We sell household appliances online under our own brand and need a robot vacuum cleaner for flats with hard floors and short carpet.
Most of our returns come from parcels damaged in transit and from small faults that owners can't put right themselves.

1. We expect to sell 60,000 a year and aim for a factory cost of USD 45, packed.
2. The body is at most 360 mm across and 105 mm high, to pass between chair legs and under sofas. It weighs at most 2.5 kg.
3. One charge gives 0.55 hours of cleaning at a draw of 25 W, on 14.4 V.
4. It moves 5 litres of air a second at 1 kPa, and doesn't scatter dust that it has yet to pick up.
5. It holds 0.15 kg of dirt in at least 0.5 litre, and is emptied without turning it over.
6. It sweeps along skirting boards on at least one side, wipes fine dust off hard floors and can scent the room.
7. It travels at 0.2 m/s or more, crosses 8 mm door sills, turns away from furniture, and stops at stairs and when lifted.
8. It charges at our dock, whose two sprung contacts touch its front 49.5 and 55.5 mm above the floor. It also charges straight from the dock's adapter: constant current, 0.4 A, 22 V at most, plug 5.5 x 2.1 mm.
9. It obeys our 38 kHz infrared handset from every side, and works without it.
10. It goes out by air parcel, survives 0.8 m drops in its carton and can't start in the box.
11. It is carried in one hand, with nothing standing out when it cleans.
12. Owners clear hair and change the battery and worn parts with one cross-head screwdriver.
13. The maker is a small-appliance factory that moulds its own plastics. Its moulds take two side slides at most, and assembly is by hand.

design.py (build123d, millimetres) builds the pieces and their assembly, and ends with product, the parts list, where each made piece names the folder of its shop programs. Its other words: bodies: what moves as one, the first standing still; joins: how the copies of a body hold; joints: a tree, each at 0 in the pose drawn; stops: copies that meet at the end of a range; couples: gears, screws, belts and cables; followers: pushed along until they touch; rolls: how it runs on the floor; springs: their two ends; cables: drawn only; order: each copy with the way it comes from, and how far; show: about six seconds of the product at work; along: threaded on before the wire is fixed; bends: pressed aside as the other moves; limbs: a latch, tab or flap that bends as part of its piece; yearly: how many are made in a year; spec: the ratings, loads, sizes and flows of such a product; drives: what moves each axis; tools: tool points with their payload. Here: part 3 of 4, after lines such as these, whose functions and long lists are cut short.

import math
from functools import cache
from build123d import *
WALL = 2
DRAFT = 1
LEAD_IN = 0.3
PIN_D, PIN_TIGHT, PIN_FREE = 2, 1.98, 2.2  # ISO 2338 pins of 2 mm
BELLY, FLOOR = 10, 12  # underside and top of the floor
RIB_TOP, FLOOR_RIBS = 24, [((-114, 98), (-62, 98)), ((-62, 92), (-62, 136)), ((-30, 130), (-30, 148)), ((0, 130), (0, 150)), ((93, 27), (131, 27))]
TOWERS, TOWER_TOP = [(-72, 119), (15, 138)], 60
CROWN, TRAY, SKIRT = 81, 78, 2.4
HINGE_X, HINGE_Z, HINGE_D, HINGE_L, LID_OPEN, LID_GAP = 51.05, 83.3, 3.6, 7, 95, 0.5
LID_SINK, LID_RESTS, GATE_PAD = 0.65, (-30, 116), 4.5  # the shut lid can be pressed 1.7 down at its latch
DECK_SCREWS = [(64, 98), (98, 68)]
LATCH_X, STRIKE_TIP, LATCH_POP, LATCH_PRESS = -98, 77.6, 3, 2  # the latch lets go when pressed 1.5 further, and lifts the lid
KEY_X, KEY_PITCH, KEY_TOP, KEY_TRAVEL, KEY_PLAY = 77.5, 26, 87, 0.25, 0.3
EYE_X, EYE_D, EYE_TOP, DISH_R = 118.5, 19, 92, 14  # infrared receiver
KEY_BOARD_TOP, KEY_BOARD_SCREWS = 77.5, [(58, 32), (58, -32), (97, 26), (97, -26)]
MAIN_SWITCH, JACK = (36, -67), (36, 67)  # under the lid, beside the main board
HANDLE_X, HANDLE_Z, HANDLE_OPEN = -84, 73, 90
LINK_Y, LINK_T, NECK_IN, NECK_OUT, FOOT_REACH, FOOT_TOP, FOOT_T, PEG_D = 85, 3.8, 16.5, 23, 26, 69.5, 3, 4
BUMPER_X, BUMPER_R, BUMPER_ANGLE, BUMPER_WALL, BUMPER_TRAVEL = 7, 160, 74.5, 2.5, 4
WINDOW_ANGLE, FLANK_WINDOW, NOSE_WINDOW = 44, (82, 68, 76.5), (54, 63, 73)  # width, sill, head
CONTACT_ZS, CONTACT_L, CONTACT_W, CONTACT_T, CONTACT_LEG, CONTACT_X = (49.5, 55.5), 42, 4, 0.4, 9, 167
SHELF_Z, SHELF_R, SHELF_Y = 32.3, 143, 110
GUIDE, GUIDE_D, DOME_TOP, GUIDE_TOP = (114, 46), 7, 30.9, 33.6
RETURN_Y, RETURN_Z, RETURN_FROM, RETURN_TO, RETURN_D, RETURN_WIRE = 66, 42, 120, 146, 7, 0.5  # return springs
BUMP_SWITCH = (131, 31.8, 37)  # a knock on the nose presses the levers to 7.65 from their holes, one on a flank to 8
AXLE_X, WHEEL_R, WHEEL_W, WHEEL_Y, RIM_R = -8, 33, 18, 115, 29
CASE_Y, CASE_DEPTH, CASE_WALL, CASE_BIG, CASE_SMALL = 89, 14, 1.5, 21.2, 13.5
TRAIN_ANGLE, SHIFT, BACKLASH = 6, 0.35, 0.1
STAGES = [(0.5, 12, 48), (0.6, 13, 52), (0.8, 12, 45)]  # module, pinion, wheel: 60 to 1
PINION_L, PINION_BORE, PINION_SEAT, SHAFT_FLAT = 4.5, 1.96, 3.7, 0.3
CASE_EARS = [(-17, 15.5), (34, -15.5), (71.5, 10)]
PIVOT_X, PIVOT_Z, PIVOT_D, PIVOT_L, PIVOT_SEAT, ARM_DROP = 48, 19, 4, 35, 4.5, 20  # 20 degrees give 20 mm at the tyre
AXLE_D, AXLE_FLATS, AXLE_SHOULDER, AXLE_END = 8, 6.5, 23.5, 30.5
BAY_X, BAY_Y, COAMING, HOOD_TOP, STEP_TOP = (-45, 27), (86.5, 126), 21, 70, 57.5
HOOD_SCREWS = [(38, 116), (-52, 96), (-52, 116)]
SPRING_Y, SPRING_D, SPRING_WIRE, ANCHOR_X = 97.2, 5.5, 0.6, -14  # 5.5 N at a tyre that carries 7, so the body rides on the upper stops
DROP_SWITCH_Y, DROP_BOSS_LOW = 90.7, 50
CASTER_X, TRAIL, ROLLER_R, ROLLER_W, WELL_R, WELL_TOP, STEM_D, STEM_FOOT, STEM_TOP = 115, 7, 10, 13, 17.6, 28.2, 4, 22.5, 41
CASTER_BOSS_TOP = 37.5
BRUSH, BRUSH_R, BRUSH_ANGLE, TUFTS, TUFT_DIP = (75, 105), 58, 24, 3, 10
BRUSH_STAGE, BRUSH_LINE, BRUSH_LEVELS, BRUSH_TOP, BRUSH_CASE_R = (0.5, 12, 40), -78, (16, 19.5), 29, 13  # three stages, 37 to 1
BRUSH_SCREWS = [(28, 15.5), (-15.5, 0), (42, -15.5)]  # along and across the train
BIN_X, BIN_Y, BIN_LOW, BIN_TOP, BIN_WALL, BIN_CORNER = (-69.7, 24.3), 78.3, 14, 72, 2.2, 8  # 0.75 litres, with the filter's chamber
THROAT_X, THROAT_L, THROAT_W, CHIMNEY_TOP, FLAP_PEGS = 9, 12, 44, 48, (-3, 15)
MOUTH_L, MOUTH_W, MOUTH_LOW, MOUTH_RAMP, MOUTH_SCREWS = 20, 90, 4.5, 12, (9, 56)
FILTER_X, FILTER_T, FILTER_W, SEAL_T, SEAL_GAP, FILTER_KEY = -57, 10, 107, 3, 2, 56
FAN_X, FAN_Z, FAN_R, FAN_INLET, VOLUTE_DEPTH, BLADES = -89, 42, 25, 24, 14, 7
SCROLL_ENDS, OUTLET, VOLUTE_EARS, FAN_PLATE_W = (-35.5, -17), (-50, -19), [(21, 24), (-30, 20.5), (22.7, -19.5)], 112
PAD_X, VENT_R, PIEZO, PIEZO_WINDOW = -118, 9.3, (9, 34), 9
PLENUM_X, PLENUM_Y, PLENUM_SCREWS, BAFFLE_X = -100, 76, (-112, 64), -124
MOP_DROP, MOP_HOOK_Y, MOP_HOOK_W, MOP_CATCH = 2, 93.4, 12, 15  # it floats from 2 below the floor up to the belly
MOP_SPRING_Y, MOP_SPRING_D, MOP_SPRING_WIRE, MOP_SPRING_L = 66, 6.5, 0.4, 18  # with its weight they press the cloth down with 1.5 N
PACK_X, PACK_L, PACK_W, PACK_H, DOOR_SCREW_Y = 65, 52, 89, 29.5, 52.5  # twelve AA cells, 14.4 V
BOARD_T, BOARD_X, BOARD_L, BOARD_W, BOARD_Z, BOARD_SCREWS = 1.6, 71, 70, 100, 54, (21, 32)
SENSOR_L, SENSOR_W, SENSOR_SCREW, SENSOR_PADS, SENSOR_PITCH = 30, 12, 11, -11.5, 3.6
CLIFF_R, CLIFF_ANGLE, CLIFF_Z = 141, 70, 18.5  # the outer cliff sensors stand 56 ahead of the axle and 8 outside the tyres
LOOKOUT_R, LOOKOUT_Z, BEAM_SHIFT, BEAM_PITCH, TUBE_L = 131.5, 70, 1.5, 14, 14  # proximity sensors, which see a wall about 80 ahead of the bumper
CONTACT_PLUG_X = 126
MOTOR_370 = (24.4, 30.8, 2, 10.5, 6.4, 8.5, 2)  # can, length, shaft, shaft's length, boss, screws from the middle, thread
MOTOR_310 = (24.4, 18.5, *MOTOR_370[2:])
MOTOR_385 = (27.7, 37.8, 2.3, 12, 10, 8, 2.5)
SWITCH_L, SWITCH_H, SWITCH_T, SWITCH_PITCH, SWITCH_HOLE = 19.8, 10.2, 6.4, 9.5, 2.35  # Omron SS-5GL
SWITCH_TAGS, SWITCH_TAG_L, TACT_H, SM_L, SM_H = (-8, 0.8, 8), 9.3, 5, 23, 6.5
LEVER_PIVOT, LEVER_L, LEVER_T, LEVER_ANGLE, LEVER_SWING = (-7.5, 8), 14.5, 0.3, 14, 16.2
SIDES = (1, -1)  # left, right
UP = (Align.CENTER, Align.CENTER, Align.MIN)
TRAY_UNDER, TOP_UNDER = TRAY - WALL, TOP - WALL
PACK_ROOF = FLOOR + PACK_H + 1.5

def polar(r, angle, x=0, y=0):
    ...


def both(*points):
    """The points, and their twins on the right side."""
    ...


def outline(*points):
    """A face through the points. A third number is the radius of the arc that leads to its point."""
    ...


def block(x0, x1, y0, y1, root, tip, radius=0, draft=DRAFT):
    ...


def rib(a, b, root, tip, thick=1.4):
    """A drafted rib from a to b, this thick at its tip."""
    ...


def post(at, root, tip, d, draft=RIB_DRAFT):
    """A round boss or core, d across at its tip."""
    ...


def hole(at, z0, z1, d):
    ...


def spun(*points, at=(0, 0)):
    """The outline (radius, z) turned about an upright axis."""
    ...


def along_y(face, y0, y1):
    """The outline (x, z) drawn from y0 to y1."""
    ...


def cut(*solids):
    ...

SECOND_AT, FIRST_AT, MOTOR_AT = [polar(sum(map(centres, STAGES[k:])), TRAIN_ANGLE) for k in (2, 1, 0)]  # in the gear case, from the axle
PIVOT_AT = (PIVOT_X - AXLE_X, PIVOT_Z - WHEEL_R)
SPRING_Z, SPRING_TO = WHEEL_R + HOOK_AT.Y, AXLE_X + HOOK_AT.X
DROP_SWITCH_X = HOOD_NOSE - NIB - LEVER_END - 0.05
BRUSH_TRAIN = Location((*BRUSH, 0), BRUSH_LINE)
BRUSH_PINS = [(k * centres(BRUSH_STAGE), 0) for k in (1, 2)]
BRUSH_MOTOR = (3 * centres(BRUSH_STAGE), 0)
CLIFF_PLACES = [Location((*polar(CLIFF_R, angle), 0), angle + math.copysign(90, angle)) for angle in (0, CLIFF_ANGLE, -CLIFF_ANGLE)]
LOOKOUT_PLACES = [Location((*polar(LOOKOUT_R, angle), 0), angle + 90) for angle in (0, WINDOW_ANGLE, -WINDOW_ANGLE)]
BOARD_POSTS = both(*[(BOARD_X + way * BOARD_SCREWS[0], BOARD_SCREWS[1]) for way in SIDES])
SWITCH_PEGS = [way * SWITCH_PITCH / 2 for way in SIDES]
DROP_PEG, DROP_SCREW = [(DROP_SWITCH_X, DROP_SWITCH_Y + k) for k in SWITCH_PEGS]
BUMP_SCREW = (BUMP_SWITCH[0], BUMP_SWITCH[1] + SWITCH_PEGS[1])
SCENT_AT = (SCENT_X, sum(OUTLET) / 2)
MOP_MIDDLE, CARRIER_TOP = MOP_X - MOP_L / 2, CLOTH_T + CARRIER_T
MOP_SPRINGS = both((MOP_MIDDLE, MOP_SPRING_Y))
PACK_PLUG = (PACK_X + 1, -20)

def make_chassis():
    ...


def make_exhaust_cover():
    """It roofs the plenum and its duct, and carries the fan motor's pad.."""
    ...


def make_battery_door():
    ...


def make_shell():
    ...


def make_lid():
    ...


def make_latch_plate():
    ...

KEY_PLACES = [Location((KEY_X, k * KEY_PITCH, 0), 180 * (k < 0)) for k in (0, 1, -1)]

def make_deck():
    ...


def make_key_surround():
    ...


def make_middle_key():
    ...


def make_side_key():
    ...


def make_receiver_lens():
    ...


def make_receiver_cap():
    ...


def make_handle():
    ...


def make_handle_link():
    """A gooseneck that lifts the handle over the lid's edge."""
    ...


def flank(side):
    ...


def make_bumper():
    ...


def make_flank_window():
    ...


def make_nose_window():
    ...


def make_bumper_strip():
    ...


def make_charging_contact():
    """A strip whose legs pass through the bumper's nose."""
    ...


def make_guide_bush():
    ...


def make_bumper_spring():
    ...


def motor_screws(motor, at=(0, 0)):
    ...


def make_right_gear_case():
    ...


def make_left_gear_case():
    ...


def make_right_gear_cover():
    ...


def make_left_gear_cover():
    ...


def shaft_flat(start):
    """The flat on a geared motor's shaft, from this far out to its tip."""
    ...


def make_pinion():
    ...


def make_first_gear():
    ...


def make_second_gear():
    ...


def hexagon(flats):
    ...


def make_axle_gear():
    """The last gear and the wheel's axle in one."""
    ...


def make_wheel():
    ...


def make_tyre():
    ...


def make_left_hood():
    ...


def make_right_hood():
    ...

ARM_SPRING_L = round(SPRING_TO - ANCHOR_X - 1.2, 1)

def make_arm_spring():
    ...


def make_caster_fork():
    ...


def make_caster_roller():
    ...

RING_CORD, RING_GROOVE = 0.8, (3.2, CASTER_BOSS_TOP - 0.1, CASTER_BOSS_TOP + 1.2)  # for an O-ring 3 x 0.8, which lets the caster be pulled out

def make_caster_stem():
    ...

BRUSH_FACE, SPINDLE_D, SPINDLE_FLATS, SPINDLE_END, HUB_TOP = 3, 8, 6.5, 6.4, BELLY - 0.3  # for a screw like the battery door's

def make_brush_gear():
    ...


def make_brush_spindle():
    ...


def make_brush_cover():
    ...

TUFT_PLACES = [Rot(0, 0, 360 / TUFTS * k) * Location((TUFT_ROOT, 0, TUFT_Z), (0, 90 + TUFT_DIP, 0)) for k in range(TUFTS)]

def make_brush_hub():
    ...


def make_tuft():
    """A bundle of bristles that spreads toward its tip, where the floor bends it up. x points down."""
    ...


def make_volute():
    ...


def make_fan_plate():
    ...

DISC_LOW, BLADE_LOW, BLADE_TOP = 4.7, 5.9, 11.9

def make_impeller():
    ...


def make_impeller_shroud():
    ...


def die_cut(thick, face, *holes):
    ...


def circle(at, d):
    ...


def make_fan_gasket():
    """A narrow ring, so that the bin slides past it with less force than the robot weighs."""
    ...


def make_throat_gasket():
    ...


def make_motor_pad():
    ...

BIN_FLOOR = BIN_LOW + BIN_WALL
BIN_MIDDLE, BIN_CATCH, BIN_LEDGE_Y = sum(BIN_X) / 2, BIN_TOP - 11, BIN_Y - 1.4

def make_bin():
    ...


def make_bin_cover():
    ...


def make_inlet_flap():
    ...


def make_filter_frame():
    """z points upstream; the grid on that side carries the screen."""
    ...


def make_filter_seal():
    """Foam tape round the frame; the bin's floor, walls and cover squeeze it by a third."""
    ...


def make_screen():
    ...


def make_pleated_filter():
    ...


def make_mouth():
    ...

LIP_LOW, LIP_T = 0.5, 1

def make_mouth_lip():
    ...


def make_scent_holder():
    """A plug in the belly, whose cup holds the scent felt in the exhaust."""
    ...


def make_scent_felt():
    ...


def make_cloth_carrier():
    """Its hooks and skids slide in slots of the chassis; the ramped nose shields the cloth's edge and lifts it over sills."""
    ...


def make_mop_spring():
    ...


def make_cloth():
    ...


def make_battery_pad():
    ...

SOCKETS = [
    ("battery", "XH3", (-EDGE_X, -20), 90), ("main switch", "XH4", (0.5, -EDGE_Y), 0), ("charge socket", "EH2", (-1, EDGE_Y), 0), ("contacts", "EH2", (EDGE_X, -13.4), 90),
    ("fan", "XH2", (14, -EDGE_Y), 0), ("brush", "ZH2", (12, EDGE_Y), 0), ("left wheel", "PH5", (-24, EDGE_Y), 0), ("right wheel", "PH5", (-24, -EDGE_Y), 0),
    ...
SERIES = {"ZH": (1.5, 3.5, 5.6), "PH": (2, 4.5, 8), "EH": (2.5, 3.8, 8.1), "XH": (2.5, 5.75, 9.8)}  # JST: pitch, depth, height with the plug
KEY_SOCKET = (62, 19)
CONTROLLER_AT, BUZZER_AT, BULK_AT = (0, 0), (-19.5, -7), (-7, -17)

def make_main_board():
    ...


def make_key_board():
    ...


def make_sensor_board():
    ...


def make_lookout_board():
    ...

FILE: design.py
BEAMS = [(way * BEAM_PITCH / 2, BEAM_SHIFT) for way in SIDES]


def lookout_bores():
    return [post(at, 0, TUBE_L, 3.5, DRAFT) for at in BEAMS]


def make_lookout_hood():
    with BuildPart() as hood:
        add([*[post(at, 0, TUBE_L, 5.8) for at in BEAMS], rib(*BEAMS, 0, TUBE_L / 2)])
        cut(*lookout_bores())
    return hood.part


# ---------------------------------------------------------------- bought parts


def screw(d, length, head, high, point):
    """A pan head screw with a cross recess; its head bears on z = 0."""
    with BuildPart() as part:
        add(spun((0, -length), (d / 10 if point > 1 else d * 0.38, -length), (d / 2, point - length), (d / 2, 0), (head / 2, 0), (head / 2, high / 2), (head / 3, high), (0, high)))
        with Locations((0, 0, high)):
            Box(head / 2, head / 8, high, mode=Mode.SUBTRACT)
            Box(head / 8, head / 2, high, mode=Mode.SUBTRACT)
    return part.part


def dowel(d, length):
    with BuildPart() as pin:
        Cylinder(d / 2, length, align=UP)
        chamfer(pin.edges().filter_by(GeomType.CIRCLE), d / 10)
    return pin.part


def knurl(d, z0, z1):
    """Twelve straight ridges on a shaft of d."""
    return [Rot(0, 0, 30 * k) * block(d / 2 - 0.16, d / 2 + 0.04, -0.1, 0.1, z0, z1, draft=0) for k in range(12)]


def make_caster_axle():
    with BuildPart() as axle:
        add([dowel(PIN_D, 18), *knurl(PIN_D, 0.3, 2)])
    return axle.part


def ring(inner, outer, length):
    """A sintered bush, ISO 2795."""
    with BuildPart() as bush:
        add(die_cut(length, circle((0, 0), outer), circle((0, 0), inner)))
        chamfer(bush.edges().filter_by(GeomType.CIRCLE), LEAD_IN)
    return bush.part


def make_grip_ring():
    with BuildPart() as cord:
        Torus((RING_GROOVE[0] + RING_CORD) / 2, RING_CORD / 2)
    return cord.part


def motor_can(motor, encoder=False):
    d, long, shaft, _, boss, screws, thread = motor
    with BuildPart() as can:
        add(spun((0, 1.5), (boss / 2, 1.5), (boss / 2, 0), (d / 2 - 0.8, 0), (d / 2, -0.8, 0.8), (d / 2, 4 - long), (d / 2 - 0.4, 4 - long), (d / 2 - 0.4, -long), (boss / 2, -long), (boss / 2, -long - 2), (0, -long - 2)))
        with Locations(*[(way * d / 3, 0, -long) for way in SIDES]):
            Box(0.4, 2.6, 4.5, align=(Align.CENTER, Align.CENTER, Align.MAX))  # terminals
        if encoder:
            add([hole((0, 0), -long - 2, -long - 3.6, d - 1), block(-4, 4, 8, 11, -long - 3.6, -long - 7, draft=0), block(-4, 4, -11, -8, -long - 3.6, -long - 7, draft=0)])  # Hall sensor's board and plug
        cut(hole((0, 0), 2, -long - 9 if encoder else -3, shaft + 0.04), *[hole(at, 0, -3, thread) for at in motor_screws(motor)])
    return can.part


def make_fan_motor():
    with BuildPart() as motor:
        add(motor_can(MOTOR_385))
        cut(*[hole((way * VENT_R, 0), 0, -1.5, 3.6) for way in SIDES])  # vents
    return motor.part


def motor_shaft(motor, encoder=False):
    _, long, shaft, reach = motor[:4]
    with BuildPart() as spindle:
        add(hole((0, 0), -long - 7.2 if encoder else -2.9, reach, shaft))
        chamfer(spindle.edges().group_by(Axis.Z)[-1], 0.2)
        if motor is MOTOR_385:
            add(knurl(shaft, DISC_LOW + 1, reach - 1))
        else:
            cut(shaft_flat(PINION_SEAT))
        if encoder:
            add(hole((0, 0), -long - 4.2, -long - 7, 14))  # magnet disc
    return spindle.part


def make_lever_switch():
    top, (x, y) = SWITCH_H - 2.9, LEVER_PIVOT
    with BuildPart() as case:
        add(block(-SWITCH_L / 2, SWITCH_L / 2, top - SWITCH_H, top, 0, SWITCH_T, 0.4, 0))
        with Locations(*[(tag, 3.2 - SWITCH_TAG_L, SWITCH_T / 2) for tag in SWITCH_TAGS]):
            Box(0.5, 6.4, 3.2)  # solder tags
        add([block(x - 1.2, x + 1.2, top, y + 1.1, z, z + 1.2, draft=0) for z in (0, SWITCH_T - 1.2)])
        cut(*[hole((peg, 0), 0, SWITCH_T, SWITCH_HOLE) for peg in SWITCH_PEGS], hole(LEVER_PIVOT, 0.4, SWITCH_T - 0.4, 1.1))
    return case.part


def make_switch_lever():
    with BuildPart() as lever:
        add(hole(LEVER_PIVOT, 0.45, SWITCH_T - 0.45, 1))
        add(Location((*LEVER_PIVOT, 0), LEVER_ANGLE) * block(0, LEVER_L, -LEVER_T / 2, LEVER_T / 2, 1.4, SWITCH_T - 1.4, draft=0))
    return lever.part


def make_tact_body():
    with BuildPart() as body:
        Box(6, 6, 3.5, align=UP)
        with GridLocations(7.4, 4.5, 2, 2):
            Box(1.6, 0.7, 0.3, align=UP)
        cut(hole((0, 0), 2.7 - KEY_TRAVEL, 4, 3.6))
    return body.part


def make_tact_button():
    with BuildPart() as button:
        add(hole((0, 0), 2.7, TACT_H, 3.5))
    return button.part


ROCKER_PIVOT, ROCKER_TILT = 0.75, 11


def make_rocker_housing():
    with BuildPart() as housing:
        add([block(-7.5, 7.5, -5.25, 5.25, 0, 1.5, 1, 0), block(-6.6, 6.6, -4.1, 4.1, 0, -10.5, draft=0)])
        add([along_y(outline((way * 6.55, -WALL), (way * 7.3, -WALL - 0.1), (way * 6.55, -7)), -1.9, 1.9) for way in SIDES])  # snap wedges
        add([block(x - 0.4, x + 0.4, -1.4, 1.4, -10.5, -16.5, draft=0) for x in (0, 5)])
        cut(block(-5.6, 5.6, -3.4, 3.4, -4, 2, draft=0), Plane.XZ * hole((0, ROCKER_PIVOT), -3.85, 3.85, 1.3))
    return housing.part


def make_rocker():
    with BuildPart() as rocker:
        tipped = Location((0, 0, ROCKER_PIVOT), (0, -ROCKER_TILT, 0))
        add([tipped * along_y(outline((0, 1), (-5, 2), (-5, -2, -5.4), (5, -2), (5, 2, -5.4)), -3.25, 3.25), Plane.XZ * hole((0, ROCKER_PIVOT), -3.8, 3.8, 1.2)])
    return rocker.part


def make_jack():
    with BuildPart() as jack:
        add(spun((1, -7), (1, 0.5), (0, 0.5), (0, -13), (3.25, -13), (3.25, -8), (4, -8), (4, 0), (5, 0), (5, 2), (2.8, 2), (2.8, -7)))
    return jack.part


def make_jack_nut():
    return die_cut(2, hexagon(10), circle((0, 0), 8))


def make_push_latch():
    with BuildPart() as latch:
        add([block(-4.5, 4.5, -6.5, 6.5, 0, 0.8, 1, 0), block(-3.5, 3.5, -5.5, 5.5, 0, -16, draft=0)])
        add([along_y(outline((way * 3.4, -WALL), (way * 4.1, -WALL - 0.1), (way * 3.4, -7)), -2, 2) for way in SIDES])  # snap wedges
        cut(block(-2, 2, -4.2, 4.2, -7 - LATCH_PRESS, 1, draft=0))
    return latch.part


def make_latch_jaws():
    """The latch's sprung slider, as latched: the strike stands on its floor. Its jaws spread when it has risen."""
    floor = STRIKE_TIP - TRAY
    with BuildPart() as jaws:
        half = [(3.1, floor - 1.2), (3.1, -7), (4.1, -7), (4.1, 3), (3.4, 3), (2.4, 2), (2.4, 1.7), (3.3, 1.7), (3.3, floor)]
        add(Rot(0, 0, 90) * along_y(outline(*half, *[(-y, z) for y, z in half[::-1]]), -1.9, 1.9))
    return jaws.part


def make_battery_pack():
    """Twelve AA cells (14.5 x 50.5) in a sleeve, in two rows of six."""
    with BuildPart() as pack:
        add(Plane.YZ * block(-PACK_W / 2, PACK_W / 2, 0, PACK_H, -PACK_L / 2, PACK_L / 2, 7.3, 0))
    return pack.part


def inline_plug(poles):
    """A JST SM plug in its mate."""
    half = 1.25 * (poles + 1)
    with BuildPart() as pair:
        add([block(-SM_L / 2, SM_L / 2, -half, half, 0, SM_H, 0.5, 0), block(-5, 5, -1.5, 1.5, SM_H, SM_H + 1.5, draft=0)])
    return pair.part


def socket(kind):
    """A keyed JST socket with its plug in."""
    pitch, deep, high = SERIES[kind[:2]]
    half = pitch * (int(kind[2:]) + 1) / 2 - 0.05
    with BuildPart() as part:
        add([block(-half, half, -deep / 2, deep / 2, 0, high - 2, draft=0), block(0.5 - half, half - 0.5, 0.6 - deep / 2, deep / 2 - 0.6, high - 2, high, draft=0)])
        cut(block(1.6 - half, half - 1.6, deep / 2 - 0.5, deep, 2, high, draft=0))
    return part.part


def chip(long, wide, high, lens=0):
    with BuildPart() as part:
        Box(long, wide, high, align=UP)
        if lens:
            with Locations((0, 0, high)):
                Sphere(lens)
    return part.part


def diode():
    """The 3 mm case of an infrared diode or phototransistor."""
    with BuildPart() as part:
        add(spun((0, 0), (1.9, 0), (1.9, 1), (1.5, 1), (1.5, 3.8), (0, 5.3, -1.5)))
    return part.part


def can(d, high):
    with BuildPart() as part:
        Cylinder(d / 2, high, align=UP)
        chamfer(part.edges().group_by(Axis.Z)[-1], high / 20)
    return part.part


# ---------------------------------------------------------------- where the copies stand

DOWN = Rot(180, 0, 0)
FORWARD = Location(Plane.YZ)
FAN = Pos(FAN_X, 0, FAN_Z) * FORWARD
BOARD = Pos(BOARD_X, 0, BOARD_Z + BOARD_T)
BRUSH_HUB = Location((*BRUSH, 0), BRUSH_ANGLE)
FILTER = Pos(FILTER_X, 0, BIN_FLOOR + SEAL_GAP) * FORWARD
KEY_SWITCHES = [Pos(place.position.X, place.position.Y, KEY_BOARD_TOP) for place in KEY_PLACES]
LYING = {1: Rot(0, 0, -90), -1: Pos(0, 0, SWITCH_T) * Rot(0, 0, -90) * Rot(0, 180, 0)}  # a switch that faces forward, on one flank or the other
DROP_SWITCHES = [Pos(DROP_SWITCH_X, side * DROP_SWITCH_Y, STEP_TOP) * LYING[-side] for side in SIDES]
BUMP_SWITCHES = [Pos(BUMP_SWITCH[0], side * BUMP_SWITCH[1], BUMP_SWITCH[2]) * LYING[-side] for side in SIDES]
CLIFFS = [place * Pos(0, 0, CLIFF_Z + BOARD_T) * DOWN for place in CLIFF_PLACES]
LOOKOUTS = [place * Location((0, 0, LOOKOUT_Z), (90, 0, turn)) for place, turn in zip(LOOKOUT_PLACES, (180, 0, 0))]  # the nose's is turned over, for its lower window
ROCKER_PLACE = Location((*MAIN_SWITCH, TRAY), 90)
CONTACT_PLUG = Location((CONTACT_PLUG_X, 0, WELL_TOP + WALL), 90)


def arm(side, at=(0, 0), z=0, turn=0):
    """A place in the gear case of that side."""
    case = Location(Plane((AXLE_X, side * CASE_Y, WHEEL_R), x_dir=(1, 0, 0), z_dir=(0, side, 0)))
    return case * Location((at[0], -side * at[1], z), -side * turn)


def in_mesh(side, at, z=0):
    return arm(side, at, z, 180 + TRAIN_ANGLE)


def brush_train(at, z, turn=0):
    return BRUSH_TRAIN * Location((*at, z), turn)


def sockets(kind):
    return [BOARD * Location((*at, 0), turn) for _, series, at, turn in SOCKETS if series == kind]


SCREWS = {
    "Screw": {
        **{f"{name} hood": [Pos(x, side * y, COAMING + WALL) for x, y in HOOD_SCREWS] for name, side in zip(("left", "right"), SIDES)},
        "left wheel": [arm(1, z=AXLE_END + WALL)],
        "right wheel": [arm(-1, z=AXLE_END + WALL)],
        "brush cover": [brush_train(at, BRUSH_TOP + WALL) for at in BRUSH_SCREWS],
        "towers": [Pos(*at, TOWER_TOP - WALL) * DOWN for at in both(*TOWERS)],
        "door": [Pos(*at, BELLY) * DOWN for at in both((PACK_X, DOOR_SCREW_Y))],
        "brush": [Pos(*BRUSH, SPINDLE_END - 1.5) * DOWN],
    },
    "Short screw": {"board": [Pos(*at, BOARD_Z + BOARD_T) for at in BOARD_POSTS], "exhaust cover": [Pos(*at, RIB_TOP + WALL) for at in both(PLENUM_SCREWS)]},
    "Long screw": {"guides": [Pos(*at, DOME_TOP - WALL - 1.6) * DOWN for at in both(GUIDE)]},
    "Small screw": {
        "cliffs": [place * Pos(SENSOR_SCREW, 0, CLIFF_Z + BOARD_T) for place in CLIFF_PLACES],
        "mouth": [Pos(*at, FLOOR) for at in both(MOUTH_SCREWS)],
        "deck": [Pos(*at, TRAY_UNDER) * DOWN for at in both(*DECK_SCREWS)],
        "key board": [Pos(*at, KEY_BOARD_TOP - BOARD_T) * DOWN for at in KEY_BOARD_SCREWS],
    },
    "Case screw": {
        "left case": [arm(1, at, CASE_DEPTH + WALL) for at in CASE_EARS],
        "right case": [arm(-1, at, CASE_DEPTH + WALL) for at in CASE_EARS],
        "volute": [FAN * Pos(*at, VOLUTE_DEPTH + WALL) for at in VOLUTE_EARS],
        "links": [Pos(*at, FOOT_TOP - FOOT_T) * DOWN for at in both((HANDLE_X - FOOT_REACH, LINK_Y))],
    },
    "Switch screw": {
        **{f"{name} drop switch": [Pos(*at, STEP_TOP + SWITCH_T)] for name, at in zip(("left", "right"), both(DROP_SCREW))},
        "bump switches": [Pos(*at, BUMP_SWITCH[2] + SWITCH_T) for at in both(BUMP_SCREW)],
    },
    "Motor screw": {
        "left motor": [arm(1, at, WALL) for at in motor_screws(MOTOR_370, MOTOR_AT)],
        "right motor": [arm(-1, at, WALL) for at in motor_screws(MOTOR_370, MOTOR_AT)],
        "brush motor": [brush_train(at, BRUSH_TOP) * DOWN for at in motor_screws(MOTOR_310, BRUSH_MOTOR)],
    },
    "Fan screw": {"fan motor": [FAN * Pos(*at, WALL) for at in motor_screws(MOTOR_385)]},
}


def screwed(kind, shape):
    return [place * shape for places in SCREWS[kind].values() for place in places]


def screws(use):
    """The names of the screws that serve there."""
    kind = next(kind for kind in SCREWS if use in SCREWS[kind])
    uses = [name for name, places in SCREWS[kind].items() for _ in places]
    return [f"{kind}-{k + 1}" for k, name in enumerate(uses) if name == use]


def copies(piece, *numbers):
    return [f"{piece}-{k}" for k in numbers]


def spread(shape, places):
    return [place * shape for place in places]


if __name__ == "__main__":
    assembly = Compound(children=[
        Location() * make_chassis(),  # Chassis-1
        Location() * make_shell(),  # Shell-1
        Location() * make_deck(),  # Deck-1
        Location() * make_lid(),  # Lid-1
        Location() * make_latch_plate(),  # Latch plate-1
        Pos(LATCH_X, 0, TRAY) * make_push_latch(),  # Push latch-1
        Pos(LATCH_X, 0, TRAY) * make_latch_jaws(),  # Latch jaws-1
        Location() * make_handle(),  # Handle-1
        *spread(make_handle_link(), [Location((HANDLE_X, side * LINK_Y, HANDLE_Z), (90, 0, 0)) for side in SIDES]),  # Handle link
        Location() * make_key_surround(),  # Key surround-1
        KEY_PLACES[0] * make_middle_key(),  # Middle key-1
        *spread(make_side_key(), KEY_PLACES[1:]),  # Side key
        Pos(EYE_X, 0) * make_receiver_lens(),  # Receiver lens-1
        Pos(EYE_X, 0) * make_receiver_cap(),  # Receiver cap-1
        Pos(0, 0, KEY_BOARD_TOP - BOARD_T) * make_key_board(),  # Key board-1
        *spread(make_tact_body(), KEY_SWITCHES),  # Tact switch
        *spread(make_tact_button(), KEY_SWITCHES),  # Tact button
        Pos(EYE_X, 0, KEY_BOARD_TOP) * chip(7, 5, 2.8, 2),  # Infrared receiver-1
        ROCKER_PLACE * make_rocker_housing(),  # Main switch-1
        ROCKER_PLACE * make_rocker(),  # Rocker-1
        Pos(*JACK, TRAY) * make_jack(),  # Charge socket-1
        Pos(*JACK, TRAY_UNDER - 2) * make_jack_nut(),  # Socket nut-1
        Location() * make_bumper(),  # Bumper-1
        Pos(BUMPER_X, 0) * make_bumper_strip(),  # Bumper strip-1
        *spread(make_flank_window(), map(flank, SIDES)),  # Flank window
        Location() * make_nose_window(),  # Nose window-1
        *spread(make_charging_contact(), [Pos(CONTACT_X, 0, z) for z in CONTACT_ZS]),  # Charging contact

        *spread(make_bumper_spring(), [Pos(RETURN_FROM, side * RETURN_Y, RETURN_Z) * FORWARD for side in SIDES]),  # Bumper spring
        *spread(make_guide_bush(), [Pos(*at) for at in both(GUIDE)]),  # Guide bush
        CONTACT_PLUG * inline_plug(2),  # Contact plug-1
        *spread(make_lever_switch(), BUMP_SWITCHES + DROP_SWITCHES),  # Lever switch
        *spread(make_switch_lever(), BUMP_SWITCHES + DROP_SWITCHES),  # Switch lever
        Location() * make_left_hood(),  # Left hood-1
        Location() * make_right_hood(),  # Right hood-1
        arm(1) * make_left_gear_case(),  # Left gear case-1
        arm(-1) * make_right_gear_case(),  # Right gear case-1
        arm(1) * make_left_gear_cover(),  # Left gear cover-1
        arm(-1) * make_right_gear_cover(),  # Right gear cover-1
        *spread(motor_can(MOTOR_370, True), [arm(side, MOTOR_AT) for side in SIDES]),  # Wheel motor
        *spread(motor_shaft(MOTOR_370, True), [in_mesh(side, MOTOR_AT) for side in SIDES]),  # Wheel motor shaft
        *spread(make_pinion(), [*[in_mesh(side, MOTOR_AT, PINION_SEAT) for side in SIDES], brush_train(BRUSH_MOTOR, BRUSH_LEVELS[1] + 3, 180)]),  # Pinion
        *spread(make_first_gear(), [in_mesh(side, FIRST_AT) for side in SIDES]),  # First gear
        *spread(make_second_gear(), [in_mesh(side, SECOND_AT) for side in SIDES]),  # Second gear
        *spread(make_axle_gear(), [in_mesh(side, (0, 0)) for side in SIDES]),  # Axle gear
        *spread(dowel(PIN_D, 16), [*[arm(side, at, -1) for side in SIDES for at in (FIRST_AT, SECOND_AT)], *[brush_train(at, FLOOR + 0.5) for at in BRUSH_PINS]]),  # Gear pin
        *spread(ring(AXLE_D, 12, 8), [arm(side, z=CASE_DEPTH) for side in SIDES]),  # Axle bush
        *spread(dowel(PIVOT_D, PIVOT_L), [arm(side, PIVOT_AT, -4) for side in SIDES]),  # Pivot pin
        *spread(make_wheel(), [in_mesh(side, (0, 0)) for side in SIDES]),  # Wheel
        *spread(make_tyre(), map(arm, SIDES)),  # Tyre
        *spread(make_arm_spring(), [Pos(ANCHOR_X, side * SPRING_Y, SPRING_Z) * FORWARD for side in SIDES]),  # Arm spring
        Pos(CASTER_X, 0) * make_caster_fork(),  # Caster fork-1
        Pos(CASTER_X, 0) * make_caster_stem(),  # Caster stem-1
        Pos(CASTER_X, 0, CASTER_BOSS_TOP + RING_CORD / 2) * make_grip_ring(),  # Grip ring-1
        Location((CASTER_X - TRAIL, 0, ROLLER_R), (90, 0, 0)) * make_caster_roller(),  # Caster roller-1
        Location((CASTER_X - TRAIL, 9, ROLLER_R), (90, 0, 0)) * make_caster_axle(),  # Caster axle-1
        Pos(*BRUSH, BELLY) * ring(SPINDLE_D, 12, 6),  # Brush bush-1
        BRUSH_HUB * Rot(0, 0, 60) * make_brush_spindle(),  # Brush spindle-1
        *spread(make_brush_gear(), [brush_train(at, z, 180) for at, z in zip(BRUSH_PINS, BRUSH_LEVELS)]),  # Brush gear
        BRUSH_TRAIN * make_brush_cover(),  # Brush cover-1
        brush_train(BRUSH_MOTOR, BRUSH_TOP + WALL) * DOWN * motor_can(MOTOR_310),  # Brush motor-1
        brush_train(BRUSH_MOTOR, BRUSH_TOP + WALL, 180) * DOWN * motor_shaft(MOTOR_310),  # Brush motor shaft-1
        BRUSH_HUB * make_brush_hub(),  # Brush hub-1
        *spread(make_tuft(), [BRUSH_HUB * place for place in TUFT_PLACES]),  # Tuft
        FAN * make_volute(),  # Volute-1
        FAN * make_fan_plate(),  # Fan plate-1
        FAN * make_fan_motor(),  # Fan motor-1
        FAN * motor_shaft(MOTOR_385),  # Fan motor shaft-1
        FAN * make_impeller(),  # Impeller-1
        FAN * make_impeller_shroud(),  # Impeller shroud-1
        FAN * Pos(0, 0, VOLUTE_DEPTH + WALL) * make_fan_gasket(),  # Fan gasket-1
        Pos(0, 0, RIB_TOP) * make_exhaust_cover(),  # Exhaust cover-1
        Pos(PAD_X, 0, RIB_TOP + WALL) * make_motor_pad(),  # Motor pad-1
        Pos(0, 0, FLOOR) * make_throat_gasket(),  # Throat gasket-1
        Pos(*PIEZO, FLOOR) * can(12, 0.5),  # Dirt sensor-1
        Location() * make_bin(),  # Bin-1
        Location() * make_bin_cover(),  # Bin cover-1
        Pos(0, 0, CHIMNEY_TOP) * make_inlet_flap(),  # Inlet flap-1
        FILTER * make_filter_frame(),  # Filter frame-1
        FILTER * make_filter_seal(),  # Filter seal-1
        FILTER * make_pleated_filter(),  # Pleated filter-1
        FILTER * Pos(0, 0, FILTER_T) * make_screen(),  # Screen-1
        Location() * make_mouth(),  # Mouth-1
        Pos(THROAT_X - MOUTH_L / 2 - 1.8 - LIP_T, 0) * FORWARD * make_mouth_lip(),  # Mouth lip-1
        Location() * make_scent_holder(),  # Scent holder-1
        Pos(*SCENT_AT, BELLY) * make_scent_felt(),  # Scent felt-1
        Location() * make_cloth_carrier(),  # Cloth carrier-1
        Location() * make_cloth(),  # Cloth-1
        *spread(make_mop_spring(), [Pos(*at, CARRIER_TOP) for at in MOP_SPRINGS]),  # Mop spring
        Pos(PACK_X, 0, FLOOR) * make_battery_pack(),  # Battery pack-1
        Pos(*PACK_PLUG, FLOOR + PACK_H) * inline_plug(3),  # Pack plug-1
        Pos(PACK_X, 0, PACK_ROOF - 2) * make_battery_pad(),  # Battery pad-1
        Pos(0, 0, BELLY) * make_battery_door(),  # Battery door-1
        Pos(BOARD_X, 0, BOARD_Z) * make_main_board(),  # Main board-1
        BOARD * Pos(*CONTROLLER_AT) * chip(10, 10, 1.2),  # Controller-1
        BOARD * Pos(*BUZZER_AT) * can(12, 9.5),  # Buzzer-1
        BOARD * Pos(*BULK_AT) * can(8, 10),  # Bulk capacitor-1
        *spread(socket("XH4"), sockets("XH4")),  # Socket XH4
        *spread(socket("XH3"), sockets("XH3")),  # Socket XH3
        *spread(socket("XH2"), sockets("XH2")),  # Socket XH2
        *spread(socket("EH2"), sockets("EH2")),  # Socket EH2
        *spread(socket("ZH2"), sockets("ZH2")),  # Socket ZH2
        *spread(socket("ZH3"), sockets("ZH3")),  # Socket ZH3
        *spread(socket("PH2"), sockets("PH2")),  # Socket PH2
        *spread(socket("PH3"), sockets("PH3")),  # Socket PH3
        *spread(socket("PH5"), sockets("PH5")),  # Socket PH5
        *spread(socket("PH7"), [*sockets("PH7"), Location((*KEY_SOCKET, KEY_BOARD_TOP - BOARD_T), 90) * DOWN]),  # Socket PH7
        *spread(make_sensor_board(), CLIFFS),  # Sensor board
        *spread(chip(10.2, 5.8, 7), [place * Pos(0, 0, BOARD_T) for place in CLIFFS]),  # Reflex sensor
        *spread(make_lookout_board(), LOOKOUTS),  # Lookout board
        *spread(diode(), [place * Pos(*BEAMS[0], BOARD_T) for place in LOOKOUTS]),  # Infrared diode
        *spread(diode(), [place * Pos(*BEAMS[1], BOARD_T) for place in LOOKOUTS]),  # Phototransistor
        *spread(make_lookout_hood(), [place * Pos(0, 0, BOARD_T) for place in LOOKOUTS]),  # Lookout hood
        *screwed("Screw", screw(2.9, 9.5, 5.5, 2.4, 2.3)),  # Screw
        *screwed("Short screw", screw(2.9, 8, 5.5, 2.4, 2.3)),  # Short screw
        *screwed("Long screw", screw(2.9, 13, 5.5, 2.4, 2.3)),  # Long screw
        *screwed("Small screw", screw(2.2, 6.5, 4.2, 1.8, 1.8)),  # Small screw
        *screwed("Case screw", screw(2.2, 8, 4.2, 1.8, 1.8)),  # Case screw
        *screwed("Switch screw", screw(2.2, 13, 4.2, 1.8, 1.8)),  # Switch screw
        *screwed("Motor screw", screw(2, 4, 4, 1.6, 0.25)),  # Motor screw
        *screwed("Fan screw", screw(2.5, 4, 5, 2.1, 0.3)),  # Fan screw
    ])


# ---------------------------------------------------------------- the product

PINK, WHITE, PALE, BLACK = "#ff9cc8 plastic", "#f1eefc plastic", "#f7e6ee plastic", "#151517 plastic"
POM, X, Y, Z, BELOW, BEHIND = "acetal (POM)", [1, 0, 0], [0, 1, 0], [0, 0, 1], [0, 0, -1], [-1, 0, 0]
HANDS = [("left", 1, 1), ("right", -1, 2)]  # name, side, number of the copies
MADE = {
    ("ABS", PINK): ["Shell", "Deck", "Lid"],
    ("ABS", WHITE): ["Latch plate", "Handle"],
    ("PC", "#fbe2fa plastic"): ["Key surround"],
    ("ABS", PALE): ["Bumper"],
    ("ABS", BLACK): ["Chassis", "Battery door", "Middle key", "Side key", "Left hood", "Right hood",
                     "Left gear case", "Right gear case", "Left gear cover", "Right gear cover", "Brush cover", "Volute", "Fan plate", "Exhaust cover", "Mouth", "Cloth carrier", "Lookout hood"],
    ("ABS", "grey plastic"): ["Wheel", "Impeller", "Impeller shroud", "Filter frame"],
    ("ABS", "chrome"): ["Receiver cap"],
    ("PC", "clear"): ["Receiver lens", "Bin", "Bin cover"],
    ("PC", "#0b0710 plastic"): ["Flank window", "Nose window"],
    ("PP", BLACK): ["Scent holder", "Brush hub"],
    (POM, "white plastic"): ["Handle link", "Guide bush", "First gear", "Axle gear", "Brush spindle", "Caster roller"],
    ("PA6", "#e8e0c8 plastic"): ["Pinion", "Second gear", "Brush gear"],
    ("PA6", BLACK): ["Caster fork"],
    ("TPE", "black rubber"): ["Tyre"],
    ("rubber NR", "black rubber"): ["Bumper strip", "Inlet flap", "Mouth lip"],
    ("foam", "dark grey foam"): ["Fan gasket", "Throat gasket", "Motor pad", "Battery pad"],  # soft self-adhesive polyurethane, 3 kPa at a third
    ("felt", "white felt"): ["Scent felt", "Cloth"],
    ("fabric", "grey fabric"): ["Screen"],  # nylon mesh
    ("phosphor bronze", "phosphor bronze"): ["Charging contact"],
    ("spring steel", "steel"): ["Bumper spring", "Arm spring", "Mop spring"],
    ("cold-heading steel C10C", "zinc steel"): ["Caster stem"],
    ("FR4", "green plastic"): ["Main board", "Key board", "Sensor board", "Lookout board"],
}


def unit(name, material, finish, grams, **more):
    return {"bought": name, "material": material, "finish": finish, "grams": grams, **more}


def tapped(motor):
    return [{"male": False, "d": motor[6], "pitch": 0.4 if motor[6] == 2 else 0.45, "from": [*at, 0], "to": [*at, -3]} for at in motor_screws(motor)]


WHEEL_MOTOR = "brushed DC motor 370 with Hall encoder, 12 V, 5600 rpm, shaft with a flat"  # 2.5 mN m rated, 16 at the bridge's limit
BRUSH_DRIVE = "brushed DC motor 310, 12 V, 6000 rpm, shaft with a flat"  # 1.1 mN m rated, 5 at stall, which the last gear bears
FAN_MOTOR = "brushed DC motor 385, 14.4 V, 13 W, 18000 rpm under load, vented, knurled shaft"
LEVER_SWITCH = "snap-action microswitch 19.8 x 10.2 x 6.4, hinge lever 14.5, 0.5 N, solder tags"
TACT, PACK = "tactile switch 6 x 6 x 5, surface mount, 1.6 N", "NiMH battery pack 14.4 V 1200 mAh, 12 AA cells, with thermistor, thermal fuse and JST SM plug"
ROCKER, LATCH = "rectangular rocker switch 15 x 10.5, cut-out 13.5 x 8.5, 1-pole, 3 A", "push-push latch 7 x 11, snap-in, with sprung slider and jaws, 3 N"
BOUGHT = {
    "Wheel motor": unit(WHEEL_MOTOR, "steel", "zinc steel", 55, threads=tapped(MOTOR_370)),
    "Wheel motor shaft": unit(WHEEL_MOTOR, "steel", "steel", 3),
    "Brush motor": unit(BRUSH_DRIVE, "steel", "zinc steel", 26, threads=tapped(MOTOR_310)),
    "Brush motor shaft": unit(BRUSH_DRIVE, "steel", "steel", 0.3),
    "Fan motor": unit(FAN_MOTOR, "steel", "zinc steel", 75, threads=tapped(MOTOR_385)),
    "Fan motor shaft": unit(FAN_MOTOR, "steel", "steel", 0.5),
    "Lever switch": unit(LEVER_SWITCH, "pbt", "black plastic", 1.6),
    "Switch lever": unit(LEVER_SWITCH, "stainless steel", "steel", 0.15),
    "Tact switch": unit(TACT, "pa6", "black plastic", 0.25),
    "Tact button": unit(TACT, "pom", "grey plastic", 0.03),
    "Main switch": unit(ROCKER, "pa66", "black plastic", 1.4),
    "Rocker": unit(ROCKER, "pa66", "black plastic", 0.5),
    "Push latch": unit(LATCH, "pom", "black plastic", 1.2),
    "Latch jaws": unit(LATCH, "pom", "black plastic", 0.1, flexible=True),
    "Charge socket": {"bought": "JACK 5.5x2.1"},
    "Socket nut": unit("panel nut M8 x 1", "brass", "nickel", 0.5, threads=[{"male": False, "d": 8, "pitch": 1, "from": [0, 0, 0], "to": [0, 0, 2]}]),
    "Battery pack": unit(PACK, "steel", "#1f5fd0 plastic", 290),
    "Pack plug": unit(PACK, "pa66", "black plastic", 1.5),
    "Contact plug": unit("JST SM plug and receptacle, 2 poles", "pa66", "black plastic", 1.1),
    "Dirt sensor": unit("piezo disc 12 mm", "brass", "brass", 0.3),
    "Reflex sensor": unit("reflective infrared sensor TCRT5000", "epoxy", "black plastic", 0.7),
    "Infrared diode": unit("infrared diode SFH 4350, 3 mm, 13 degrees, 100 mA", "epoxy", "clear", 0.1),
    "Phototransistor": unit("phototransistor SFH 309 FA, 3 mm, 12 degrees, with daylight filter", "epoxy", "black plastic", 0.1),
    "Infrared receiver": unit("infrared receiver TSOP38238, 38 kHz", "epoxy", "black plastic", 0.2),
    "Controller": unit("microcontroller ATmega32A, TQFP-44", "epoxy", "black plastic", 0.3),
    "Buzzer": unit("piezo buzzer 12 mm, 5 V", "pbt", "black plastic", 1.5),
    "Bulk capacitor": unit("electrolytic capacitor 220 uF 35 V", "aluminium", "aluminium", 1),
    **{f"Socket {kind}": unit(f"JST {kind[:2]} socket with plug, {kind[2:]} poles", "pa66", "white plastic", 0.2 * int(kind[2:])) for kind in {series for _, series, _, _ in SOCKETS}},
    "Axle bush": unit("sintered bronze bush 8 x 12 x 8", "bronze", "bronze", 3.4),
    "Brush bush": unit("sintered bronze bush 8 x 12 x 6", "bronze", "bronze", 2.6),
    "Tuft": unit("nylon bristle tuft 2.5 x 45", "PA6", "black plastic", 0.2),
    "Pleated filter": unit("pleated filter paper 104 x 49 x 8", "paper", "white paper", 3),
    "Filter seal": unit("self-adhesive foam tape 8 x 3", "foam", "dark grey foam", 0.3),
    "Caster axle": unit("steel axle pin 2 x 18, knurled at one end", "steel", "steel", 0.44),
    "Grip ring": {"bought": "ORING 3x0.8"},
    **{name: {"bought": f"ISO2338 {size}"} for name, size in (("Gear pin", "2x16"), ("Pivot pin", f"{PIVOT_D}x{PIVOT_L}"))},
    **{name: {"bought": f"TAPPING {size}"} for name, size in (("Screw", "2.9x9.5"), ("Short screw", "2.9x8"), ("Long screw", "2.9x13"), ("Small screw", "2.2x6.5"), ("Case screw", "2.2x8"), ("Switch screw", "2.2x13"))},
    "Motor screw": {"bought": "ISO7045 M2x4"},  # this and the fan's have a nylon locking patch
    "Fan screw": {"bought": "ISO7045 M2.5x4"},
}
pieces = {name: {"folder": name.lower().replace(" ", "_"), "material": material, "finish": finish} for (material, finish), names in MADE.items() for name in names} | BOUGHT


def point(place, *at):
    return [round(v, 3) for v in (place * Pos(*at)).position] if at else [round(v, 3) for v in place.position]


def hinge(name, on, at, axis, **more):
    return {"name": name, "type": "hinge", "on": on, "moves": name, "at": at, "axis": axis, **more}


def slide(name, at, axis, travel, play=0, **more):
    return {"name": name, "type": "slide", "on": "chassis", "moves": name, "at": at, "axis": axis, "range": [-play, travel], **more}


def geared(follows, drive, stage, between):
    return {"follows": follows, "drive": drive, "ratio": -stage[2] / stage[1], "between": between}


def put(names, way=None, travel=30):
    return {"put": [names] if isinstance(names, str) else names} | ({"from": way, "travel": travel} if way else {})


def group(name, *steps):
    return {"group": name, "steps": list(steps)}


KEYS = list(zip(("mode key", "power key", "start key"), ("Middle key-1", "Side key-1", "Side key-2"), (1, 2, 3)))
BOARD_PARTS = ["Controller-1", "Buzzer-1", "Bulk capacitor-1", *[name for kind in SERIES for poles in "23457" for name in copies(f"Socket {kind}{poles}", *range(1, len(sockets(kind + poles)) + 1))]]
KEY_BOARD_PARTS = ["Infrared receiver-1", *copies("Tact switch", 1, 2, 3)]

bodies = {
    "chassis": ["Chassis-1"],
    "lid": ["Lid-1", "Latch plate-1"],
    "latch": ["Latch jaws-1"],
    "mop": ["Cloth carrier-1", "Cloth-1"],
    "handle": ["Handle-1", *copies("Handle link", 1, 2), *screws("links")],
    "bumper": ["Bumper-1", "Bumper strip-1", "Nose window-1", *copies("Flank window", 1, 2), *copies("Charging contact", 1, 2)],
    "bin": ["Bin-1", "Bin cover-1", "Inlet flap-1", "Filter frame-1", "Filter seal-1", "Pleated filter-1", "Screen-1"],
    "caster swivel": ["Caster fork-1", "Caster stem-1", "Grip ring-1", "Caster axle-1"],
    "caster roller": ["Caster roller-1"],
    "side brush": ["Brush spindle-1", "Brush hub-1", *copies("Tuft", 1, 2, 3), *screws("brush")],
    "brush second gear": ["Brush gear-1"],
    "brush first gear": ["Brush gear-2"],
    "brush rotor": ["Brush motor shaft-1", "Pinion-3"],
    "fan": ["Fan motor shaft-1", "Impeller-1", "Impeller shroud-1"],
    "main switch": ["Rocker-1"],
    **{name: [cap, f"Tact button-{k}"] for name, cap, k in KEYS},
}
joints = [
    hinge("lid", "chassis", [HINGE_X, 0, HINGE_Z], Y, range=[-LID_SINK, LID_OPEN], holds_by=["Latch jaws-1", "Latch plate-1"]),
    slide("latch", [LATCH_X, 0, TRAY], BELOW, LATCH_PRESS, LATCH_POP),
    slide("mop", [MOP_MIDDLE, 0, FLOOR], Z, BELLY - CARRIER_TOP, MOP_DROP, lifted=True),
    hinge("handle", "chassis", [HANDLE_X, 0, HANDLE_Z], Y, range=[0, HANDLE_OPEN], holds_by="hand"),
    slide("bumper", [GUIDE[0], 0, SHELF_Z], BEHIND, BUMPER_TRAVEL),  # a knock on a flank swings it 2.5 degrees about the far bush
    slide("bin", [BIN_MIDDLE, 0, BIN_LOW], Z, 70, comes_out=True, holds_by="hand", after={"lid": LID_OPEN}),
    hinge("caster swivel", "chassis", [CASTER_X, 0, WELL_TOP], Z),
    hinge("caster roller", "caster swivel", [CASTER_X - TRAIL, 0, ROLLER_R], Y),
    hinge("side brush", "chassis", [*BRUSH, BELLY], Z),
    *[hinge(name, "chassis", point(brush_train(at, BRUSH_LEVELS[1])), Z) for name, at in zip(("brush second gear", "brush first gear", "brush rotor"), (*BRUSH_PINS, BRUSH_MOTOR))],
    hinge("fan", "chassis", point(FAN), X),
    hinge("main switch", "chassis", [*MAIN_SWITCH, TRAY + ROCKER_PIVOT], BEHIND, range=[0, 2 * ROCKER_TILT], holds_by=["Main switch-1", "Rocker-1"], after={"lid": LID_OPEN}),
    *[slide(name, point(KEY_SWITCHES[k - 1]), BELOW, KEY_TRAVEL, KEY_PLAY) for name, _, k in KEYS],  # only the cap rises by its play, not the button
]
stops = [
    *[{"joint": "lid", "at": at, "between": ["Lid-1", other]} for at, other in ((-LID_SINK, "Shell-1"), (LID_OPEN, "Shell-1"), (LID_OPEN, "Deck-1"))],
    *[{"joint": "mop", "at": at, "between": ["Cloth carrier-1", "Chassis-1"]} for at in (-MOP_DROP, BELLY - CARRIER_TOP)],
    {"joint": "bin", "at": 0, "between": ["Bin-1", "Chassis-1"]},
    {"joint": "handle", "at": 0, "between": ["Handle-1", "Shell-1"]}, {"joint": "handle", "at": HANDLE_OPEN, "between": ["Handle link-1", "Shell-1"]},
    *[{"joint": "bumper", "at": at, "between": ["Bumper-1", "Guide bush-1"]} for at in (0, BUMPER_TRAVEL)],
    *[stop for name, cap, k in KEYS for stop in ({"joint": name, "at": -KEY_PLAY, "between": [cap, "Key surround-1"]}, {"joint": name, "at": KEY_TRAVEL, "between": [f"Tact button-{k}", f"Tact switch-{k}"]})],
]
couples = [
    geared("brush second gear", "side brush", BRUSH_STAGE, ["Brush gear-1", "Brush spindle-1"]),
    geared("brush first gear", "brush second gear", BRUSH_STAGE, ["Brush gear-2", "Brush gear-1"]),
    geared("brush rotor", "brush first gear", BRUSH_STAGE, ["Pinion-3", "Brush gear-2"]),
]
drives = [
    {"joint": "side brush", "by": ["Brush motor-1", "Brush motor shaft-1"], "rated": 0.03, "peak": 0.14, "speed": 820},
    {"joint": "fan", "by": ["Fan motor-1", "Fan motor shaft-1"], "rated": 0.005, "peak": 0.035, "speed": 108000},
]
joins = [
    ["Latch plate-1", "Lid-1", "weld"], ["Push latch-1", "Shell-1", "snap"], ["Main switch-1", "Shell-1", "snap"],
    ["Key surround-1", "Deck-1", "glue"], ["Receiver lens-1", "Deck-1", "glue"], ["Receiver cap-1", "Receiver lens-1", "glue"],
    *[[name, "Bumper-1", "glue"] for name in bodies["bumper"][1:]],
    *[[name, "Main board-1", "solder"] for name in BOARD_PARTS], *[[name, "Key board-1", "solder"] for name in (*KEY_BOARD_PARTS, "Socket PH7-2")],
    *[[f"Reflex sensor-{k}", f"Sensor board-{k}", "solder"] for k in (1, 2, 3)], *[[name, "Shell-1", "glue"] for name in copies("Lookout board", 1, 2, 3)],
    *[[f"{name}-{k}", f"Lookout board-{k}", join] for k in (1, 2, 3) for name, join in (("Infrared diode", "solder"), ("Phototransistor", "solder"), ("Lookout hood", "glue"))],
    *[[cap, f"Tact button-{k}", "rests"] for _, cap, k in KEYS],
    *[[name, "Chassis-1", "press"] for name in ("Brush bush-1", *copies("Gear pin", 5, 6))],
    *[[name, "Chassis-1", "glue"] for name in ("Throat gasket-1", "Battery pad-1", "Dirt sensor-1", "Contact plug-1")], ["Motor pad-1", "Exhaust cover-1", "glue"],
    *[[name, "Brush hub-1", "press"] for name in copies("Tuft", 1, 2, 3)],  # each is folded round a wire staple that bites into the hole's wall
    ["Pinion-3", "Brush motor shaft-1", "press"], ["Caster stem-1", "Caster fork-1", "press"], ["Caster axle-1", "Caster fork-1", "press"], ["Grip ring-1", "Caster stem-1", "snap"],
    ["Impeller-1", "Fan motor shaft-1", "press"], ["Impeller shroud-1", "Impeller-1", "weld"], ["Fan gasket-1", "Fan plate-1", "glue"],
    ["Inlet flap-1", "Bin-1", "press"],  # its holes are stretched over two pegs
    ["Bin cover-1", "Bin-1", "snap"], ["Pleated filter-1", "Filter frame-1", "glue"], ["Screen-1", "Filter frame-1", "glue"], ["Filter seal-1", "Filter frame-1", "glue"],
    ["Mouth lip-1", "Mouth-1", "glue"], ["Scent felt-1", "Scent holder-1", "press"], ["Scent holder-1", "Chassis-1", "snap"],
    ["Cloth-1", "Cloth carrier-1", "glue"],  # it hangs on glued hook tape, and peels off for washing
]
followers = [{"joint": "latch", "between": ["Latch jaws-1", "Latch plate-1"], "toward": -1}]
springs = [{"copy": f"Mop spring-{k}", "from": ["mop", [*at, CARRIER_TOP]], "to": ["chassis", [*at, CARRIER_TOP + MOP_SPRING_L]]} for k, at in enumerate(MOP_SPRINGS, 1)]
modules, fitting = [], []

for hand, side, k in HANDS:
    case, cover, hood = [f"{hand.title()} {name}-1" for name in ("gear case", "gear cover", "hood")]
    swing, wheel, second, first, rotor = [f"{hand} {name}" for name in ("arm", "wheel", "second gear", "first gear", "rotor")]
    pins, out, inward = copies("Gear pin", 2 * k - 1, 2 * k), [0, side, 0], [0, -side, 0]
    bodies |= {
        swing: [case, cover, f"Wheel motor-{k}", f"Axle bush-{k}", f"Pivot pin-{k}", *pins, *screws(f"{hand} case"), *screws(f"{hand} motor")],
        wheel: [f"Axle gear-{k}", f"Wheel-{k}", f"Tyre-{k}", *screws(wheel)],
        second: [f"Second gear-{k}"], first: [f"First gear-{k}"], rotor: [f"Wheel motor shaft-{k}", f"Pinion-{k}"],
    }
    joints += [hinge(swing, "chassis", point(arm(side, PIVOT_AT)), [0, -1, 0], range=[0, ARM_DROP], lifted=True)]
    joints += [hinge(name, swing, point(arm(side, at, CASE_DEPTH / 2)), Y) for name, at in ((wheel, (0, 0)), (second, SECOND_AT), (first, FIRST_AT), (rotor, MOTOR_AT))]
    stops += [{"joint": swing, "at": at, "between": [case, hood]} for at in (0, ARM_DROP)]
    couples += [
        geared(second, wheel, STAGES[2], [f"Second gear-{k}", f"Axle gear-{k}"]),
        geared(first, second, STAGES[1], [f"First gear-{k}", f"Second gear-{k}"]),
        geared(rotor, first, STAGES[0], [f"Pinion-{k}", f"First gear-{k}"]),
    ]
    drives += [{"joint": wheel, "by": [f"Wheel motor-{k}", f"Wheel motor shaft-{k}"], "rated": 0.11, "peak": 0.7, "speed": 470}]
    for name, n, presser in ((f"{hand} bump switch", k, "Bumper-1"), (f"{hand} drop switch", k + 2, case)):
        bodies[name] = [f"Switch lever-{n}"]
        joints += [hinge(name, "chassis", point((BUMP_SWITCHES + DROP_SWITCHES)[n - 1], *LEVER_PIVOT, SWITCH_T / 2), [0, 0, side], range=[0, LEVER_SWING])]
        followers += [{"joint": name, "between": [f"Switch lever-{n}", presser], "toward": -1}]
    springs += [
        {"copy": f"Arm spring-{k}", "from": ["chassis", [ANCHOR_X, side * SPRING_Y, SPRING_Z]], "to": [swing, [ANCHOR_X + ARM_SPRING_L, side * SPRING_Y, SPRING_Z]]},
        {"copy": f"Bumper spring-{k}", "from": ["chassis", [RETURN_FROM, side * RETURN_Y, RETURN_Z]], "to": ["bumper", [RETURN_TO, side * RETURN_Y, RETURN_Z]]},
    ]
    joins += [[name, case, "press"] for name in (*pins, f"Pivot pin-{k}")]
    joins += [[f"Pinion-{k}", f"Wheel motor shaft-{k}", "press"], [f"Axle bush-{k}", cover, "press"], [f"Tyre-{k}", f"Wheel-{k}", "overmould"]]
    modules += [group(
        f"{hand} module", put(case), put([f"Wheel motor-{k}", f"Wheel motor shaft-{k}"], inward), put(screws(f"{hand} motor"), out), put(f"Pinion-{k}", out), put(pins, out),
        put(f"First gear-{k}", out), put(f"Axle gear-{k}", out), put(f"Second gear-{k}", out, 40),
        group(f"{hand} cover", put(cover), put(f"Axle bush-{k}", inward)), put(f"@{hand} cover", out), put(screws(f"{hand} case"), out), put(f"Pivot pin-{k}", out, 50),
        group(f"{hand} tyred wheel", put(f"Wheel-{k}"), put(f"Tyre-{k}", inward)), put(f"@{hand} tyred wheel", out), put(screws(wheel), out),
    )]
    fitting += [put(f"@{hand} module", Z, 90), put(hood, Z, 70), put(screws(f"{hand} hood"), Z, 70)]
    fitting += [put([f"Lever switch-{k + 2}", f"Switch lever-{k + 2}"], Z), put(screws(f"{hand} drop switch"), Z), put(f"Arm spring-{k}", Z)]


def cliff(k):
    return group(f"sensor {k}", put(f"Sensor board-{k}"), put(f"Reflex sensor-{k}", BELOW)), put(f"@sensor {k}", Z, 70)


def lookout(k):
    out = list(LOOKOUTS[k - 1].z_axis.direction)
    return group(f"lookout {k}", put(f"Lookout board-{k}"), put([f"Infrared diode-{k}", f"Phototransistor-{k}"], out), put(f"Lookout hood-{k}", out)), put(f"@lookout {k}", BELOW, 60)


order = [
    put("Chassis-1"),
    *[step for k in (1, 2, 3) for step in cliff(k)], put(screws("cliffs"), Z, 70),
    put(["Throat gasket-1", "Dirt sensor-1", "Contact plug-1"], Z, 70),
    put("Exhaust cover-1", Z, 70), put(screws("exhaust cover"), Z, 70), put("Motor pad-1", Z, 70),
    group("mouth", put("Mouth-1"), put("Mouth lip-1", BEHIND)), put("@mouth", BELOW), put(screws("mouth"), Z, 70),
    group("caster", put("Caster fork-1"), put("Caster stem-1", BELOW, 45), put("Caster roller-1", BELOW), put("Caster axle-1", Y), put("Grip ring-1", Z)), put("@caster", BELOW, 45),
    put(["Brush bush-1", *copies("Gear pin", 5, 6)], Z, 70), put("Brush spindle-1", Z, 80), put("Brush gear-1", Z, 70), put("Brush gear-2", Z, 70),
    group("brush drive", put("Brush cover-1"), put(["Brush motor-1", "Brush motor shaft-1"], Z), put(screws("brush motor"), BELOW), put("Pinion-3", BELOW)),
    put("@brush drive", Z, 70), put(screws("brush cover"), Z, 70),
    *modules, *fitting,
    *[put([f"Lever switch-{k}", f"Switch lever-{k}"], Z, 50) for k in (1, 2)], put(screws("bump switches"), Z, 50),
    group(
        "blower", put("Volute-1"), put(["Fan motor-1", "Fan motor shaft-1"], BEHIND), put(screws("fan motor"), X),
        group("rotor", put("Impeller-1"), put("Impeller shroud-1", X)), put("@rotor", X), put("Fan plate-1", X), put(screws("volute"), X), put("Fan gasket-1", X),
    ),
    put("@blower", Z, 70),
    group("main board", put("Main board-1"), put(BOARD_PARTS, Z)), put("@main board", Z), put(screws("board"), Z),
    group(
        "top", put("Shell-1"), put(["Push latch-1", "Latch jaws-1"], Z), put(["Main switch-1", "Rocker-1"], Z), put("Charge socket-1", Z), put("Socket nut-1", BELOW, 60),
        *[step for k in (1, 2, 3) for step in lookout(k)],
        put("Handle-1", Z), put(copies("Handle link", 1, 2), BELOW, 60), put(screws("links"), BELOW, 60),
        group("lid", put("Lid-1"), put("Latch plate-1", Z)), put("@lid", Z),
        group(
            "deck", put("Deck-1"), put("Key surround-1", Z), put("Receiver lens-1", BELOW), put("Receiver cap-1", Z), put([cap for _, cap, _ in KEYS], BELOW),
            group("key board", put("Key board-1"), put("Infrared receiver-1", Z), *[put([f"Tact switch-{k}", f"Tact button-{k}"], Z) for k in (1, 2, 3)], put("Socket PH7-2", BELOW)),
            put("@key board", BELOW), put(screws("key board"), BELOW),
        ),
        put("@deck", Z), put(screws("deck"), BELOW, 60),
    ),
    group(
        "bin", put("Bin-1"), put("Inlet flap-1", Z),
        group("filter", put("Filter frame-1"), put("Pleated filter-1", BEHIND), put("Screen-1", X), put("Filter seal-1") | {"in_place": "wound"}), put("@filter", Z, 60), put("Bin cover-1", Z, 40),
    ),
    put("@bin", Z, 70), put("@top", Z, 70), put(screws("towers"), BELOW, 70),
    group(
        "bumper", put("Bumper-1"), put("Nose window-1", BEHIND), *[put(f"Flank window-{k}", [*polar(-1, side * WINDOW_ANGLE), 0], 20) for _, side, k in HANDS],
        put(copies("Charging contact", 1, 2), X), put("Bumper strip-1", BELOW), put(copies("Bumper spring", 1, 2), BEHIND),
    ),
    put("@bumper", X, 130),  # its lead is plugged in at the nose first
    put(copies("Guide bush", 1, 2), BELOW, 40), put(screws("guides"), BELOW, 45),
    put("Battery pad-1", BELOW, 45), put(["Battery pack-1", "Pack plug-1"], BELOW, 50), put("Battery door-1", BELOW), put(screws("door"), BELOW),
    group("brush", put("Brush hub-1"), *[put(f"Tuft-{k + 1}", list((BRUSH_HUB * place).z_axis.direction)) for k, place in enumerate(TUFT_PLACES)]), put("@brush", BELOW), put(screws("brush"), BELOW),
    group("scent", put("Scent holder-1"), put("Scent felt-1", Z)), put("@scent", BELOW),
    group("mop", put("Cloth carrier-1"), put("Cloth-1", BELOW), put(copies("Mop spring", 1, 2), Z)), put("@mop", BELOW),
]


# ---------------------------------------------------------------- wiring

OVER, UNDER_BOARD = 72.9, 46.5  # heights at which the leads run
FAN_TAIL, CONTACT_LEG_Y = FAN_X - MOTOR_385[1] - 2.7, (CONTACT_L - CONTACT_T) / 2
BRUSH_TERMINALS = [brush_train((BRUSH_MOTOR[0] - way * MOTOR_310[0] / 3, 0), BRUSH_TOP + WALL + MOTOR_310[1] + 4.5).position for way in SIDES]
COLOURS = ("red", "yellow", "black", "blue", "white", "green", "grey")


def wire(d, finish, points, end="chassis"):
    """A lead from the chassis along these corners, each rounded to four diameters; its far end is on that body."""
    points = [Vector(at) for at in points]
    runs = [b - a for a, b in zip(points, points[1:])]
    room = [run.length * (0.9 if k in (0, len(runs) - 1) else 0.5) for k, run in enumerate(runs)]
    through = [(points[0], runs[0])]
    for k, corner in enumerate(points[1:-1]):
        back = min(4 * d * math.tan(math.radians(runs[k].get_angle(runs[k + 1]) / 2)) + d / 2, room[k], room[k + 1])
        through += [(corner - runs[k].normalized() * back, runs[k]), (corner + runs[k + 1].normalized() * back, runs[k + 1])]
    through = [through[0], *[stop for before, stop in zip(through, through[1:]) if min((stop[0] - other).length for other in (before[0], points[-1])) > 1], (points[-1], runs[-1])]
    return {"d": d, "finish": finish, "through": [
        [end if k == len(through) - 1 else "chassis", [round(v, 2) for v in at], [round(v, 3) for v in way.normalized()]] for k, (at, way) in enumerate(through)
    ]}
